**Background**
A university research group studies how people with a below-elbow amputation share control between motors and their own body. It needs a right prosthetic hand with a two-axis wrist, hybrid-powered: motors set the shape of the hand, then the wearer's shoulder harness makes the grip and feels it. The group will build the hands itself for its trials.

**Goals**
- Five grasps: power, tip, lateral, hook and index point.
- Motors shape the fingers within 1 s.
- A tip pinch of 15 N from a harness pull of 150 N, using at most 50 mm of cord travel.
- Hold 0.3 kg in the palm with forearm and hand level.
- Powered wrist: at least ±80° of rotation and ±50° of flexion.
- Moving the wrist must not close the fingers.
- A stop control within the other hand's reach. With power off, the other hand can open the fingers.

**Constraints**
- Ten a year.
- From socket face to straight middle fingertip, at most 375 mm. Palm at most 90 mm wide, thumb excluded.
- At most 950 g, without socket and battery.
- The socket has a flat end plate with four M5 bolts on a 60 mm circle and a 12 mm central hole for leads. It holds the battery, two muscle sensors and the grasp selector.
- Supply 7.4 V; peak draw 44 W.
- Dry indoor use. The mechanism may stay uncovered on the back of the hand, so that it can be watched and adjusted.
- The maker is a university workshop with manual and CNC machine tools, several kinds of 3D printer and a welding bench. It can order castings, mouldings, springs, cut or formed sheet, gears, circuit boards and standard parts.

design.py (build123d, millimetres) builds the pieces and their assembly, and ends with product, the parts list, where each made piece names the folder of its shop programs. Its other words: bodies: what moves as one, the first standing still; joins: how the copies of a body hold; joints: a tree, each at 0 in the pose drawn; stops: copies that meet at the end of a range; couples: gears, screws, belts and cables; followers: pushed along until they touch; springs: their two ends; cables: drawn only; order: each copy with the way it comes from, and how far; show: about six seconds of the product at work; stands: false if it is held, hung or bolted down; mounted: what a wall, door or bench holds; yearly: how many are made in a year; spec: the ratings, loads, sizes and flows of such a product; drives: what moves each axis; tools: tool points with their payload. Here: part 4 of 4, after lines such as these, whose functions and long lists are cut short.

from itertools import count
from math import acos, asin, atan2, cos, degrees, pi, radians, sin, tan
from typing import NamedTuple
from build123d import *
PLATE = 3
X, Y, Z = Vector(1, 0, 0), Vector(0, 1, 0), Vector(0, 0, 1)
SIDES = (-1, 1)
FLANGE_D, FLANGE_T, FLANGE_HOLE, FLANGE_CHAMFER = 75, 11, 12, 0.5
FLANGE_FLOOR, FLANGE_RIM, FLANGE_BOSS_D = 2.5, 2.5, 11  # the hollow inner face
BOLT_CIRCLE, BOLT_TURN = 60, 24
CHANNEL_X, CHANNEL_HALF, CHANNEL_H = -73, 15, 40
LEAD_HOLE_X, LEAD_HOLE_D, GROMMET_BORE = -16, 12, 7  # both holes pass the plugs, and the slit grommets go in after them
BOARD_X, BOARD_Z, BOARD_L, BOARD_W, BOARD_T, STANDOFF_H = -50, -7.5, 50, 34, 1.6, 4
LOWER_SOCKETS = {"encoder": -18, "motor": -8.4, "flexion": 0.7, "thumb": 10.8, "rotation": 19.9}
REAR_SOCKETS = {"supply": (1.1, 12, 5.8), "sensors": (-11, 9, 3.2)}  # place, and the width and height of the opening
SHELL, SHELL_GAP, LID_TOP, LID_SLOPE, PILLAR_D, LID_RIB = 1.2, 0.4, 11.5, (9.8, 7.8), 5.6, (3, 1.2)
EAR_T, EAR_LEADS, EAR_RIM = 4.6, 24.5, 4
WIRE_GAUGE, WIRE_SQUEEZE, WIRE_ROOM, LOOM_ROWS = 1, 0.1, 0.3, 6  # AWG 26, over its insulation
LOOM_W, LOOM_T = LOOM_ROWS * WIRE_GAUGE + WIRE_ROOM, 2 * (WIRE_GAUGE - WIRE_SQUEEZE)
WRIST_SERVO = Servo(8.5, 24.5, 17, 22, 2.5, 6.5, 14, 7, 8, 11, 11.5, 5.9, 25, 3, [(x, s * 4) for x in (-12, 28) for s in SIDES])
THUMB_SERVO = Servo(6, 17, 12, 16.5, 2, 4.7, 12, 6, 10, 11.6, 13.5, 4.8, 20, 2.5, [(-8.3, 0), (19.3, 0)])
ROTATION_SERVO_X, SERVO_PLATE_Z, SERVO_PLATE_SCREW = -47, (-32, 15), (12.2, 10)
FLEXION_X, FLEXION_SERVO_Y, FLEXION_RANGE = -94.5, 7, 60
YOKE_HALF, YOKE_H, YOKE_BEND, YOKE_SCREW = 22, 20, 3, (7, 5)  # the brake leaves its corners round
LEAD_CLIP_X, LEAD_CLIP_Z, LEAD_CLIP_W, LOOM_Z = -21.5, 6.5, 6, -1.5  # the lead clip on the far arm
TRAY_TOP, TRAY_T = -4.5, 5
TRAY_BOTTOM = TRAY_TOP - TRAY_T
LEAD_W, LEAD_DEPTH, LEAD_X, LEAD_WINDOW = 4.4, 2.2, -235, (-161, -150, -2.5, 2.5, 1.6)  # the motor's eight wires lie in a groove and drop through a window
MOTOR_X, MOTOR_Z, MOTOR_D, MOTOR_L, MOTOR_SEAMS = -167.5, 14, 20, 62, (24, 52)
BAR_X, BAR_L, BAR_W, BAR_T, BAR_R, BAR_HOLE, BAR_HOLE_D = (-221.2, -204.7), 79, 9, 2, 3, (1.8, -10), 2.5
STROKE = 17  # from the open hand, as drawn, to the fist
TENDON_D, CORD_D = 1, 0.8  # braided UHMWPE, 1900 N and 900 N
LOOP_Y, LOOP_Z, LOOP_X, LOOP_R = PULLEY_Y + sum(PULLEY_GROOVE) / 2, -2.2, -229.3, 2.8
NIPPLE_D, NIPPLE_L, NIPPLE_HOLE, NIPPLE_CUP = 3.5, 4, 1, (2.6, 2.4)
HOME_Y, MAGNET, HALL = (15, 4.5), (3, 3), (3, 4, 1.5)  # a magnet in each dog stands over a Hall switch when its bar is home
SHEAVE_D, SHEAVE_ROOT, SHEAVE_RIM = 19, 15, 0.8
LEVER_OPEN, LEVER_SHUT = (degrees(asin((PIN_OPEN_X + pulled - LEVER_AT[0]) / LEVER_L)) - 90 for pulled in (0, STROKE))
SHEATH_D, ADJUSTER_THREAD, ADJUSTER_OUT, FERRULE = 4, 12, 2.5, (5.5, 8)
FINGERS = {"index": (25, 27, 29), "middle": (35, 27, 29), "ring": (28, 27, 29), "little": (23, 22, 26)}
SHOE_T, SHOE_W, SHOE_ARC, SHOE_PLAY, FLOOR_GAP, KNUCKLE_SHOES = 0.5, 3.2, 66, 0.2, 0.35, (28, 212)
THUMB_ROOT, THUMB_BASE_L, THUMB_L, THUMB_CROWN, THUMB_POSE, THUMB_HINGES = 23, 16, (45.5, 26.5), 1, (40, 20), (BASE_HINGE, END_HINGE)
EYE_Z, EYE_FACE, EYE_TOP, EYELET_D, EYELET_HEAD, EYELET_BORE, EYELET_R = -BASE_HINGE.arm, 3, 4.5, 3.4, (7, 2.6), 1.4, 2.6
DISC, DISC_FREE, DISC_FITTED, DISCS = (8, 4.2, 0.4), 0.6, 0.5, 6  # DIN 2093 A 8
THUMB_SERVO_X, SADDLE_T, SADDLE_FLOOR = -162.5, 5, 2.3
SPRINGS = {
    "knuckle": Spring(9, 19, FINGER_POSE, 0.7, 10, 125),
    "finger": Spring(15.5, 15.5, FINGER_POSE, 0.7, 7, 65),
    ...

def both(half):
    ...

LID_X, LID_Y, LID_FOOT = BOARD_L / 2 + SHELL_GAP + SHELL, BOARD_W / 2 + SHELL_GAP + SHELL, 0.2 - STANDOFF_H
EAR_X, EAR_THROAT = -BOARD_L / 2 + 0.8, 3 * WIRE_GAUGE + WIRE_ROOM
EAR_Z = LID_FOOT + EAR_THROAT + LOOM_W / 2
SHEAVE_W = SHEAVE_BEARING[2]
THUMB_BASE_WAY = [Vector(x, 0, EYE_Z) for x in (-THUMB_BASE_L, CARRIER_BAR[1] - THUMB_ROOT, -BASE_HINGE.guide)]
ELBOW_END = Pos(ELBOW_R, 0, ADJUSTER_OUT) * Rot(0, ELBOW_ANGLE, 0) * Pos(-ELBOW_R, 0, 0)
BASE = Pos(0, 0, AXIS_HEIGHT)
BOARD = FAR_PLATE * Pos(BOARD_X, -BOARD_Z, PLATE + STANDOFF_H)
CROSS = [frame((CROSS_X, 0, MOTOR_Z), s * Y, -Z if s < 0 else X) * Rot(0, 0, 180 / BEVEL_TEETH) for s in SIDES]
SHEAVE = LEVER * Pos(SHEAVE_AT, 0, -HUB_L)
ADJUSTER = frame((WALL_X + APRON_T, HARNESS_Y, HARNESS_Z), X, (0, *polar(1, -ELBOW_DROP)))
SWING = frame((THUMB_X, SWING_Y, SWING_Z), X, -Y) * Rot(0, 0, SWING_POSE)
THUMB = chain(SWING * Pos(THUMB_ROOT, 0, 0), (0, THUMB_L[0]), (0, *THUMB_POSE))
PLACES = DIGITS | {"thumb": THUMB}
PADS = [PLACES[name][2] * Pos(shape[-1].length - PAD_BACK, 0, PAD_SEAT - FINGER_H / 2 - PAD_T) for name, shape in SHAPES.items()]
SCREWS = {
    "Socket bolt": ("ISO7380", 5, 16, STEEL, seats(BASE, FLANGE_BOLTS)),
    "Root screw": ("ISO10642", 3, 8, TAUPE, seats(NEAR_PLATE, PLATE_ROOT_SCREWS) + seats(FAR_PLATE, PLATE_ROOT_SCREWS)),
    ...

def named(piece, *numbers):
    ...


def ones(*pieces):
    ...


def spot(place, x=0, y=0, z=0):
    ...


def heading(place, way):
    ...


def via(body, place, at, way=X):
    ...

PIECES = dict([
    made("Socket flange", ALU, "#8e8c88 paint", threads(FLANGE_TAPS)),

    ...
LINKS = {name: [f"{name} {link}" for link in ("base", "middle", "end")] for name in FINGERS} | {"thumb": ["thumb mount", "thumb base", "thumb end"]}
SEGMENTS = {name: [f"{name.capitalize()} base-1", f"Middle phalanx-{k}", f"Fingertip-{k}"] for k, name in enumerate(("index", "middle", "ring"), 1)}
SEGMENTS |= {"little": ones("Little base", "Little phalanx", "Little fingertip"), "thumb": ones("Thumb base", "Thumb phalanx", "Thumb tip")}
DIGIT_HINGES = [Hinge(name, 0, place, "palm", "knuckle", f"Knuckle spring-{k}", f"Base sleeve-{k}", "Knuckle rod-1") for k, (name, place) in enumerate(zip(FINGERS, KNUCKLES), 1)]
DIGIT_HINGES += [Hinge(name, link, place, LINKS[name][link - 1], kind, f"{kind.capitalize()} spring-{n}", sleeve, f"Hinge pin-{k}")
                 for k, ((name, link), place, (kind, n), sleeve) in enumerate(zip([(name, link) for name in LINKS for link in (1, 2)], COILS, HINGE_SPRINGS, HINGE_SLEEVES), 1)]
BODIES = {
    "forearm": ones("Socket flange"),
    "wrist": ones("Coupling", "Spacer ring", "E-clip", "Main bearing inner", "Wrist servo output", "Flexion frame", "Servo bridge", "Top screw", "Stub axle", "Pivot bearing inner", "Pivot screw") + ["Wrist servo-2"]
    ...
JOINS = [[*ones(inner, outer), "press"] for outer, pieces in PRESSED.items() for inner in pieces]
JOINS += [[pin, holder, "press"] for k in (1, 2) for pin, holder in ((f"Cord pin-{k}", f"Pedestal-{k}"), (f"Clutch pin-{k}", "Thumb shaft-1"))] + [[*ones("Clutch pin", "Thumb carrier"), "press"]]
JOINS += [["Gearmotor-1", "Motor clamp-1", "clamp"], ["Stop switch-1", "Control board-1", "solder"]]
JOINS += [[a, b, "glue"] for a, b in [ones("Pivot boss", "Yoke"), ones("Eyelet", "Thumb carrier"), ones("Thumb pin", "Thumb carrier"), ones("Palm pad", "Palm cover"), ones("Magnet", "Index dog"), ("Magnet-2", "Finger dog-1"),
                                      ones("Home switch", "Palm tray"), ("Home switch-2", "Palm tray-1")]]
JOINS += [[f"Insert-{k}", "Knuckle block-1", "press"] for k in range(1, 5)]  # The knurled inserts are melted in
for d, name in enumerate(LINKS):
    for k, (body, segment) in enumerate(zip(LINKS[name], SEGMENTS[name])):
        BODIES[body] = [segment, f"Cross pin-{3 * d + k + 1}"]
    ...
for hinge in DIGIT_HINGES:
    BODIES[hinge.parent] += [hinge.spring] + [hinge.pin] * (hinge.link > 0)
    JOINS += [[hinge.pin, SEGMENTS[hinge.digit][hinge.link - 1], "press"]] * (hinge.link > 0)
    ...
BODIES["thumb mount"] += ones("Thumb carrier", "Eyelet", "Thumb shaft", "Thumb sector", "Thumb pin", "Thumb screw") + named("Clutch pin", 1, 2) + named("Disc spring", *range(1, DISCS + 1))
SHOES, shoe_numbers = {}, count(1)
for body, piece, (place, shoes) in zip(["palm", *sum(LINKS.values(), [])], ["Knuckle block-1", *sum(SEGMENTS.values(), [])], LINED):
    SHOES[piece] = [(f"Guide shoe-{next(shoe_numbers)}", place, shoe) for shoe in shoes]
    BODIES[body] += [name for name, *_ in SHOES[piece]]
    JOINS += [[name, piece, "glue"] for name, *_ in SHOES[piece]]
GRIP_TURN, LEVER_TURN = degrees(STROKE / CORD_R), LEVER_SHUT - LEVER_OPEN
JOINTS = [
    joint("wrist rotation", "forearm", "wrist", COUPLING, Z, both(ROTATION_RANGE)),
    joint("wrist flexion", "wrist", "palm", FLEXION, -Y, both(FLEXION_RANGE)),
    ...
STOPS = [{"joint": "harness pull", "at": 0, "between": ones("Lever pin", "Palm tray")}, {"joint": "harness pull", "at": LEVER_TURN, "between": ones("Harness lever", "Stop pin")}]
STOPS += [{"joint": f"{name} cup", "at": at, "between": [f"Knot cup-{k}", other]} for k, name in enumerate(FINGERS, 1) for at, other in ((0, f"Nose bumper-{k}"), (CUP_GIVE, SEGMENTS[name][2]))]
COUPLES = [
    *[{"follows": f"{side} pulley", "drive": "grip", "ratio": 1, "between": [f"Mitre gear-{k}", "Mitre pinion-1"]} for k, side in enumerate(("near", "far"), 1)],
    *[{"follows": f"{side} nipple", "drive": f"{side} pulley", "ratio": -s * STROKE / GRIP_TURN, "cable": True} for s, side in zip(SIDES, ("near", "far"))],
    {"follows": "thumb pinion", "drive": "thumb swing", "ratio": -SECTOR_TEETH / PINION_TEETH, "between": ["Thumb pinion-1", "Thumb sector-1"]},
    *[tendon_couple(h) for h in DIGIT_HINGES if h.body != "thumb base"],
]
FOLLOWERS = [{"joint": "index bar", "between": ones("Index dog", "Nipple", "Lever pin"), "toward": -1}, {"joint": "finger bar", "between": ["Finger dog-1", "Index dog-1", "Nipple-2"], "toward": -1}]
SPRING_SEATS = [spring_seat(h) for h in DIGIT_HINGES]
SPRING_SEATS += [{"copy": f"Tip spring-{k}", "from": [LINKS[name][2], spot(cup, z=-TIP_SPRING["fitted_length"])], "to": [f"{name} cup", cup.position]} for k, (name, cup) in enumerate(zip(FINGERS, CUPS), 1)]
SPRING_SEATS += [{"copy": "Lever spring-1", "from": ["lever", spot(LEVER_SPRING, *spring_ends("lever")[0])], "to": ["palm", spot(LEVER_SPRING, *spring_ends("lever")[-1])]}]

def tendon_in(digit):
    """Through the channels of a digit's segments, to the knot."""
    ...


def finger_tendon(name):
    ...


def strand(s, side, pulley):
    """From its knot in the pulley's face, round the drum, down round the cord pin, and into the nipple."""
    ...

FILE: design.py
def elastic_half(s, side):
    y = s * LOOP_Y
    return [(f"{side} nipple", (BAR_X[1] - NIPPLE_L / 2, y, LOOP_Z), X * s), ("palm", (LOOP_X + LOOP_R, y, LOOP_Z), X * s), ("palm", (LOOP_X, y - s * LOOP_R, LOOP_Z), Y)][::-s]


def laid(points, row=0, layer=0):
    """One wire's way, so far across and off the middle of its bundle. A point is a body, a place, the way on and, if it matters, the way across."""
    def beside(body, at, way, across=None):
        way = Vector(way).normalized()
        normal = way.cross(Vector(across or (Z if abs(way.X) > 0.7 else X))).normalized()
        return via(body, BASE, Vector(at) + normal.cross(way) * row + normal * layer, way)
    return [beside(*point) for point in points]


def wire(d, finish, through):
    return {"d": d, "finish": finish, "through": through}


def lead(d, colours, *points):
    """Wires side by side, one of each colour."""
    return [wire(d, f"{colour} plastic", laid(points, d * (k - (len(colours) - 1) / 2))) for k, colour in enumerate(colours)]


def plugged(name, wires):
    """Ends these wires side by side in a socket of the board."""
    mouth, way = (Vector(LOWER_SOCKETS[name], BOARD_W / 2), -Y) if name in LOWER_SOCKETS else (Vector(BOARD_L / 2, REAR_SOCKETS[name][0]), -X)
    for k, core in enumerate(wires):
        at = mouth + Z * (BOARD_T + 1.8) + way.cross(Z) * core["d"] * (k - (len(wires) - 1) / 2)
        core["through"] += [via("forearm", BOARD, at + way * step, way) for step in (-SHELL - SHELL_GAP, 3)]
    return wires


def through_ear(height, socket):
    """Through the board cover's ear, so far off the board, and on until under the socket."""
    return [("forearm", (BOARD_X + x, BOARD_Y + height, BOARD_Z - EAR_LEADS), X, Y) for x in (EAR_X - EAR_T, max(EAR_X, LOWER_SOCKETS[socket] - 7))]


def hand_lead(socket, start, cores):
    """From its start in the palm, in the loom over the wrist, to its socket. A core is its colour, and its row and layer at the start and in the loom."""
    spaced = lambda row, layer: (row * WIRE_GAUGE, layer * LOOM_T / 2)
    return plugged(socket, [wire(WIRE_GAUGE, f"{colour} plastic", laid(start, *spaced(*first)) + laid(LOOM + through_ear(EAR_Z, socket), *spaced(*then))) for colour, first, then in cores])


def from_socket(z):
    """In through the flange, and out through the far plate's grommet."""
    return [("forearm", at, way, Z) for at, way in (((0, 0, z), -X), ((-FLANGE_FLOOR - 3, 0, z), -X), ((LEAD_HOLE_X, 10, z), Y), ((LEAD_HOLE_X, CHANNEL_HALF + PLATE, z), Y))]


BOARD_Y, GROOVE_Z = CHANNEL_HALF + PLATE + STANDOFF_H, TRAY_TOP - LEAD_DEPTH / 2
TENDON, CORD = "#16187a plastic", "#b9b9b4 plastic"
POWER_PAIR, SERVO_WIRES = ["red", "black"], ["black", "red", "white"]
# Along the wall, through the clip on the far arm, past the flexion axis, and in a slack bight under the coupling
LOOM = [("palm", (-152, 2.5, -17), (1, 0.3, -1), (-0.3, 1, 0)), ("palm", (-144.5, 13, -23), Y, -X), ("palm", (-144.5, 26, -23), Y, -X), ("palm", (-137, 34, -16), (1, 0, 1), (-0.3, 1, 0.3)),
        ("palm", (-129, 28, -5), (1, -0.8, 0.7), (0.5, 0.3, -0.8)), *[("palm", (FLEXION_X + LEAD_CLIP_X + dx, YOKE_HALF + LOOM_T / 2, LOOM_Z), X, -Z) for dx in both(LEAD_CLIP_W / 2)],
        ("wrist", (FLEXION_X, YOKE_HALF + 4, 0), X, -Z), ("wrist", (-81, 24, -12), (0, -0.6, -1), -X), ("forearm", (-79.5, 8, -23), (0, -1, -0.2), -X), ("forearm", (-79, -3, -32), -Z, -X),
        ("forearm", (-82, 6, -40), (-0.4, 1, 0), -X), ("forearm", (-85.5, 17, -36), (0, 1, 0.5), -X)]
MOTOR_LEAD = [("palm", (MOTOR_X - MOTOR_L, 0, MOTOR_Z - 8), (-1, 0, -0.5), Y), ("palm", (LEAD_X + 1.2, 0, 0), -Z, Y), ("palm", (LEAD_X + 6.8, 0, GROOVE_Z), X, Y),
              ("palm", (LEAD_WINDOW[0] - 1, 0, GROOVE_Z), X, Y), ("palm", (LEAD_WINDOW[0] + 5, 0, TRAY_BOTTOM - 1), (0.3, 0, -1), Y)]
THUMB_LEAD = [("palm", (THUMB_SERVO_X + x, 3, z), way, Y) for x, z, way in ((-THUMB_SERVO.below, -18, -X), (-THUMB_SERVO.below - 3.5, -14.5, Z), (-THUMB_SERVO.below, -11, X), (2, -11, X))]
FLEXION_LEAD = [("wrist", (FLEXION_X, -11, -WRIST_SERVO.short), -Z), ("wrist", (-92, -4, -19), (0.3, 1, 0)), ("wrist", (-87, 9, -19), (0.2, 1, 0)), ("forearm", (-85.5, 14, -23), -Z), ("forearm", (-85.5, 9, -27), -Y),
                ("forearm", (-85.5, -1, -27.5), -Y), ("forearm", (-85.5, -6, -32), -Z), ("forearm", (-85.5, 0, -36), Y), ("forearm", (-84.5, 13, -32), Y)]  # a slack S, for the whole turn of the wrist
SHEATH_BOW = [("wrist", (-88, 51, -27), (1, 0.05, -0.2)), ("forearm", (-FLANGE_T, 46, -36), (1, -0.1, 0))]

# Supply: a protected 7.4 V pack in the socket, 8 A, through J1 (XT30) and an 8 A fuse. Q1 feeds the motor rail only while the stop button SW1 is out and the controller holds Q2 on.
# SW1's second pole tells the controller of a stop: it lets go of Q2, and nothing moves again until the wearer works the grasp selector; then the servos start softly.
# A divider watches the pack. At 7 V the lamp blinks; at 6.6 V the controller closes no new grasp, and lets the wrist down slowly; the bridge still opens the hand down to 4.5 V.
# Without power the fingers are pushed open by hand, back through the gearmotor's spur gears, and the thumb opens when the harness is slack.
# Motor rail, 7.4 V, 5.9 A with all at their peaks: rotation servo J2 and flexion servo J3 (1.8 A each), thumb servo J4 (0.8 A), DRV8231A and gearmotor J5 (limited to 1.5 A).
# The controller reads all four currents, and gives way to an overload or a stall.
# Logic rail, 3.3 V, 50 mA: the ATtiny1627, the motor's encoder and both home switches (J7), two muscle sensors and the grasp selector in the socket (J6). No two plugs are alike.
CABLES = [
    *map(finger_tendon, FINGERS),
    *map(strand, SIDES, ("near", "far"), CROSS),
    wire(CORD_D, "black rubber", laid(elastic_half(-1, "near") + elastic_half(1, "far"))),  # cut to two thirds of its way, it pulls with about 2 N
    # The harness cord, and its lined sheath. This bows freely past the wrist and the flange, and slides in a loop on the socket, 100 behind its face:
    # over the wrist's whole range it then bends no tighter than R35
    wire(TENDON_D, CORD, [via("palm", ADJUSTER * ELBOW_END, (0, 0, 1), -Z), *[via("palm", ADJUSTER, (0, 0, z), -Z) for z in (ADJUSTER_OUT, ADJUSTER_OUT - ADJUSTER_THREAD)],
                          *[via("lever", SHEAVE * Rot(0, 0, a - LEVER_OPEN), ((SHEAVE_ROOT + TENDON_D) / 2, 0, SHEAVE_W / 2), Y) for a in (90, 140, 190, 235)],
                          via("thumb mount", SWING, (0.4, 0.4, EYE_Z - 1.6), (0.5, -0.2, 0.8)), via("thumb mount", SWING, (EYE_FACE, 0, EYE_Z)), via("thumb mount", THUMB[0], THUMB_BASE_WAY[2]), *tendon_in("thumb")]),
    wire(SHEATH_D, "black plastic", [via("palm", ADJUSTER * ELBOW_END, (0, 0, z), Z) for z in (1, FERRULE[1])] + laid(SHEATH_BOW)),
    # Leads
    *hand_lead("motor", MOTOR_LEAD, [(colour, (k - 1.5, 0.5), (k - 2, -0.5)) for k, colour in enumerate(POWER_PAIR)]),
    *hand_lead("encoder", MOTOR_LEAD, [("grey", (k - 1.5, -0.5) if k < 4 else (k - 3.5, 0.5), (k - 2.5, 0.5)) for k in range(LOOM_ROWS)]),
    # Each home switch's three wires join the encoder's cores at the motor's end.
    *[core for x, y, row in zip(BAR_X, HOME_Y, (0.8, -0.8)) for core in lead(0.5, SERVO_WIRES, ("palm", (x - HALL[0] / 2, y, TRAY_TOP + 0.5), -X, Y), ("palm", (x - 4, y - 2.5, TRAY_TOP + 0.5), -Y, -X),
                                                                           ("palm", (LEAD_X + 7.5, row, TRAY_TOP + 0.5), -X, Y), ("palm", (LEAD_X + 2.8, row, 0), Z, Y), ("palm", (MOTOR_X - MOTOR_L, row, MOTOR_Z - 9.5), (1, 0, 1), Y))],
    *hand_lead("thumb", THUMB_LEAD, [(colour, (k - 1, 0), (k, -0.5)) for k, colour in enumerate(SERVO_WIRES)]),
    *plugged("flexion", lead(WIRE_GAUGE, SERVO_WIRES, *FLEXION_LEAD, *through_ear(LID_FOOT + EAR_THROAT / 2, "flexion"))),
    *plugged("rotation", lead(WIRE_GAUGE, SERVO_WIRES, *[("forearm", (ROTATION_SERVO_X + 17, y, z), way) for y, z, way in ((0, -WRIST_SERVO.long, -Z), (7, -31, Y), (20, -31, Y))])),
    *plugged("supply", lead(1.8, POWER_PAIR, *from_socket(-1.3))),
    *plugged("sensors", lead(2, ["white"], *from_socket(1.7))),
]


def put(names, way=None, travel=30, **more):
    return {"put": [names] if isinstance(names, str) else names, **({"from": way, "travel": travel} if way is not None else {}), **more}


def group(name, *steps):
    return {"group": name, "steps": list(steps)}


def screw_in(job, *numbers):
    """One step for each way from which these screws come."""
    _, _, length, _, places = SCREWS[job]
    ways = {}
    for n in numbers or range(1, len(places) + 1):
        ways.setdefault(tuple(round(v, 4) for v in heading(places[n - 1], Z)), []).append(f"{job}-{n}")
    return [put(names, way, length + 3) for way, names in ways.items()]


def lined(piece):
    """The shoes go in first, each turned round its guide."""
    turned_in = lambda place, shoe: {"at": spot(place, *shoe.centre), "axis": heading(place, Y), "angle": shoe.out * (SHOE_ARC + (2 if piece == "Knuckle block-1" else 15))}
    clear_of = lambda place, shoe: heading(place, Z if shoe.middle == KNUCKLE_SHOES[0] else X if shoe.middle == KNUCKLE_SHOES[1] else X * shoe.out - Z).normalized()
    return [put(piece), *[put(name, clear_of(place, shoe), 15, turn=turned_in(place, shoe)) for name, place, shoe in SHOES[piece]]]


def coil_group(h):
    return group(f"{h.body} coil", put(h.spring), put(h.sleeve, heading(h.place, Y), 12))


def digit_steps(name):
    """At a base hinge the spring goes into the segment, and the bush holds it there. At the others its back leg goes into its slot, and the next segment over its other leg."""
    d, out = list(LINKS).index(name) + 1, heading(PLACES[name][2], X)
    steps = lined(SEGMENTS[name][0])
    for h in (h for h in DIGIT_HINGES if h.digit == name):
        spring, along, side = SPRINGS[h.kind], heading(PLACES[name][h.link], X), heading(h.place, Y)
        bushed = [coil_group(h), put(f"@{h.body} coil", -along, spring.ahead + 8), put(h.bush, side, 20)] if h.bush else []
        if not h.link:
            steps += bushed
            continue
        segment = group(f"{h.body} segment", *lined(SEGMENTS[name][h.link]), *bushed)
        if h.bush:
            steps += [segment, put(f"@{h.body} segment", heading(h.place, X), spring.back + 8)]
        else:
            steps += [coil_group(h), put(f"@{h.body} coil", heading(h.place, X), spring.back + 8), segment, put(f"@{h.body} segment", along, spring.ahead + 8)]
        steps.append(put(h.pin, side, 20))
    steps += [put(named("Cross pin", 3 * d - 2, 3 * d - 1, 3 * d), heading(PLACES[name][0], Y), 20), *[put(f"Tip spring-{d}", out, 18)] * (name in FINGERS)]
    return steps + [put(f"Knot cup-{d}", out, 10), put(f"Nose bumper-{d}", out, 4), put(f"Grip pad-{d}", heading(PLACES[name][2], -Z), 5)]


def pedestal_steps(k):
    out = heading(CROSS[k - 1], Z)
    bearing = lambda n: [f"Cross bearing {ring}-{n}" for ring in ("outer", "inner")]
    return [group(f"pedestal {k}", put(f"Pedestal-{k}"), put(f"Cord pin-{k}", out, 8), put(bearing(2 * k - 1), -out, 8), put(f"Cross shaft-{k}", -out, 22), put(f"Bearing spacer-{k}", out, 16), put(bearing(2 * k), out, 16),
                  put(f"Pulley-{k}", out, 14), put(f"Pulley nut-{k}", out, 6), *screw_in("Pulley set screw", k), put(f"Mitre gear-{k}", -out, 12), *screw_in("Gear set screw", k + 1)), put(f"@pedestal {k}", Z, 35)]


def bar_steps(name, k):
    dog = f"{name.capitalize()} dog-1"
    return [group(f"{name} bar", put(dog), put(f"Magnet-{k}", -Z, 5), put(f"{name.capitalize()} bar-1", Z, 5), *screw_in("Dog screw", 2 * k - 1, 2 * k)), put(f"@{name} bar", Z, 20)]


HAND_STEPS = [
    put("Palm tray-1"), put(ones("Lever pivot", "Stop pin", "Anchor pin"), -Z, 8), put(named("Home switch", 1, 2), Z, 5), put("Palm wall-1", X, 10), *screw_in("Wall screw"), put("Thumb bush-1", X, 8),
    group("adjuster", put("Sheath adjuster-1"), put("Adjuster nut-2", -X, 12)), put("@adjuster", X, 12), put("Adjuster nut-1", -X, 8), put("Motor clamp-1", Z), *screw_in("Foot screw"),
    group("thumb shaft", put("Thumb shaft-1"), put("Clutch pin-2", heading(SWING, Y), 10), put("Thumb sector-1", -X, 18), *[put(f"Disc spring-{k}", -X, 12) for k in range(DISCS, 0, -1)]),
    group("thumb", *digit_steps("thumb"), put("Thumb carrier-1", heading(SWING, -X), 12), put("Thumb pin-1", X, 48), put("Eyelet-1", heading(SWING, -X), 10), *screw_in("Thumb screw"),
          put("@thumb shaft", X, 10), put("Clutch pin-1", heading(SWING, Y), 10)),  # a vice squeezes the discs while this pin is driven
    put("@thumb", path=[-X * 7, heading(SWING, X) * 30]),
    group("hanger", put("Thumb hanger-1"), put("Hanger bush-1", -X, 6)), put("@hanger", -X, 60), *screw_in("Hanger screw"),
    group("thumb drive", put(ones("Thumb servo", "Thumb servo output")), put("Servo saddle-1", -Z, 18), *screw_in("Lug screw"), put("Thumb pinion-1", X, 6), put("Pinion washer-1", X, 3), *screw_in("Pinion screw")),
    put("@thumb drive", path=[Y * 5, -Z * 30]), *screw_in("Saddle screw"),
    group("sheave", put("Sheave-1"), put(ones("Sheave bearing outer", "Sheave bearing inner"), Z, 6)),
    group("lever", put("Harness lever-1"), put(ones("Lever bush", "Lever pin", "Sheave axle"), Z, 10), put("@sheave", -Z, 6), put("Lever spring-1", -Z, 6)), put("@lever", -Z, 20),
    group("palm cover", put("Palm cover-1"), put("Palm pad-1", -Z, 5)), put("@palm cover", -Z, 25), *screw_in("Cover screw"),
    put(named("Rail", 1, 2), Z), *screw_in("Rail screw"), put(named("Guide block", 1, 2), -X, 45), put(named("Long guide block", 1, 2), -X),
    *bar_steps("index", 1), *bar_steps("finger", 2), *screw_in("Bar screw"), put(named("Nipple", 1, 2), in_place="threaded"),
    *pedestal_steps(1), *pedestal_steps(2), *screw_in("Pedestal screw"), *screw_in("Tie screw"),
    group("motor", put(ones("Gearmotor", "Gearmotor shaft")), put("Mitre pinion-1", X, 15), *screw_in("Gear set screw", 1)), put("@motor", -X, 85), *screw_in("Pinch screw"),
    *[group(name, *digit_steps(name)) for name in FINGERS],
    group("fingers", *lined("Knuckle block-1"), put(named("Insert", 1, 2, 3, 4), -Z, 6), *[put(f"@{name}", -X, 25) for name in FINGERS], put("Knuckle rod-1", -Y, 80)),
    put("@fingers", -X), *screw_in("Knuckle screw"), put(named("Tendon clamp", 1, 2, 3, 4), X, 10), *screw_in("Clamp screw"),
    put("Yoke-1", X, 10), put(named("Washer", 1, 2, 3, 4), X, 3), *screw_in("Yoke screw"), put("Lead clip-1", Y, 5), *screw_in("Clip screw"),
]
ORDER = [
    put("Socket flange-1"), put("Flange grommet-1", -X, 20), put(ones("Near plate", "Far plate"), -X, 20), put("Grommet-1", Y, 6), *screw_in("Root screw"), *screw_in("Socket bolt"), put(named("Socket nut", 1, 2, 3, 4), -X, 8),
    group("rotation servo", put("Servo plate-1"), put(ones("Wrist servo", "Wrist servo output"), -X), *screw_in("Servo screw")),
    group("wrist", put("Bearing block-1"), put(ones("Main bearing outer", "Main bearing inner"), -X, 15), put("Bearing retainer-1", -X, 5), *screw_in("Retainer screw"), put("Coupling-1", -X),
          put("Spacer ring-1", X), put("E-clip-1", Z, 25), put("@rotation servo", X, 20), *screw_in("Servo plate screw"), put("Flexion frame-1", -X, 10), *screw_in("Frame screw"),
          put("Servo bridge-1", Z, 10), *screw_in("Bridge screw"), *screw_in("Top screw"), put(["Wrist servo-2", "Wrist servo output-2"], -X), *screw_in("Post screw"), put("Horn-1", Y, 8)),
    put("@wrist", -X, 55), *screw_in("Block screw"), put(named("Standoff", 1, 2, 3, 4), Y, 6),
    group("board", put("Control board-1"), put(ones("Stop switch", "Stop button"), Y, 5)), put("@board", Y, 10), *screw_in("Board screw"), put("Board cover-1", Y, 20), *screw_in("Board cover screw"),
    group("hand", *HAND_STEPS), put("@hand", -X), *screw_in("Horn screw"), *screw_in("Spline screw"), put("Stub axle-1", -Y, 10),
    group("pivot", put("Pivot boss-1"), put(ones("Pivot bearing outer", "Pivot bearing inner"), Y, 10)), put("@pivot", -Y, 12), *screw_in("Pivot screw"),
]

product = {
    "name": "Hybrid-powered prosthetic hand with two-axis wrist",
    "yearly": 10,
    "pieces": PIECES,
    "bodies": BODIES,
    "joins": JOINS,
    "joints": JOINTS,
    "stops": STOPS,
    "couples": COUPLES,
    "followers": FOLLOWERS,
    "springs": SPRING_SEATS,
    "drives": [
        {"joint": "wrist rotation", "by": ["Wrist servo-1", "Wrist servo output-1"], "rated": 1, "peak": 2, "speed": 250},
        {"joint": "wrist flexion", "by": ["Wrist servo-2", "Wrist servo output-2"], "rated": 1, "peak": 2, "speed": 250},
        {"joint": "grip", "by": ["Gearmotor-1", "Gearmotor shaft-1"], "rated": 0.22, "peak": 0.37, "speed": 320},
        {"joint": "thumb swing", "by": ["Thumb servo-1", "Thumb servo output-1"], "rated": 0.26, "peak": 0.6, "speed": 160},
    ],
    "tools": [{"on": "Palm tray-1", "at": spot(BASE, -225, -10, -40), "payload_kg": 0.3}],
    "cables": CABLES,
    "order": ORDER,
    "show": [
        {"move": {"wrist rotation": -60, "wrist flexion": -25, "thumb base": -THUMB_POSE[0]}, "seconds": 1},
        {"move": {"thumb swing": 62, "grip": 45}, "seconds": 0.7},
        {"move": {"thumb base": 0}, "seconds": 0.4},
        {"move": {"harness pull": 14}, "seconds": 0.5},
        {"move": {"wrist rotation": 60, "wrist flexion": 40}, "seconds": 1.3},
        {"move": {"harness pull": 0, "grip": 0, "thumb swing": 0}, "seconds": 0.7},
        {"move": {"grip": -GRIP_TURN, "wrist rotation": 0, "wrist flexion": 0}, "seconds": 1},
        {"move": {"grip": 0}, "seconds": 0.8},
    ],
    "stands": False,
    "mounted": ["Socket flange-1"],
    "spec": {
        "grams": 750,  # No mass is published: this is an estimate.
        "volts": 7.4,
        "watts": 44,
        "mates": [["Socket flange-1", f"PCD {BOLT_CIRCLE}"]],
        "work": [{"drive": "grip", "by": "motor", "out": "index bar", "travel": STROKE, "newtons": 30, "rated": 220}],
        # The wearer's 150 N pulls twice at the sheave. The two 15 N are the sides of one pinch, which closes within the hand; the wrist carries only the payload.
        "loads": [{"joint": "harness pull", "newton_metres": 7}, {"on": "Fingertip-1", "newtons": 15, "way": Z, "at": PADS[0].position}, {"on": "Thumb tip-1", "newtons": 15, "way": heading(PADS[-1], Z), "at": PADS[-1].position}],
    },
}
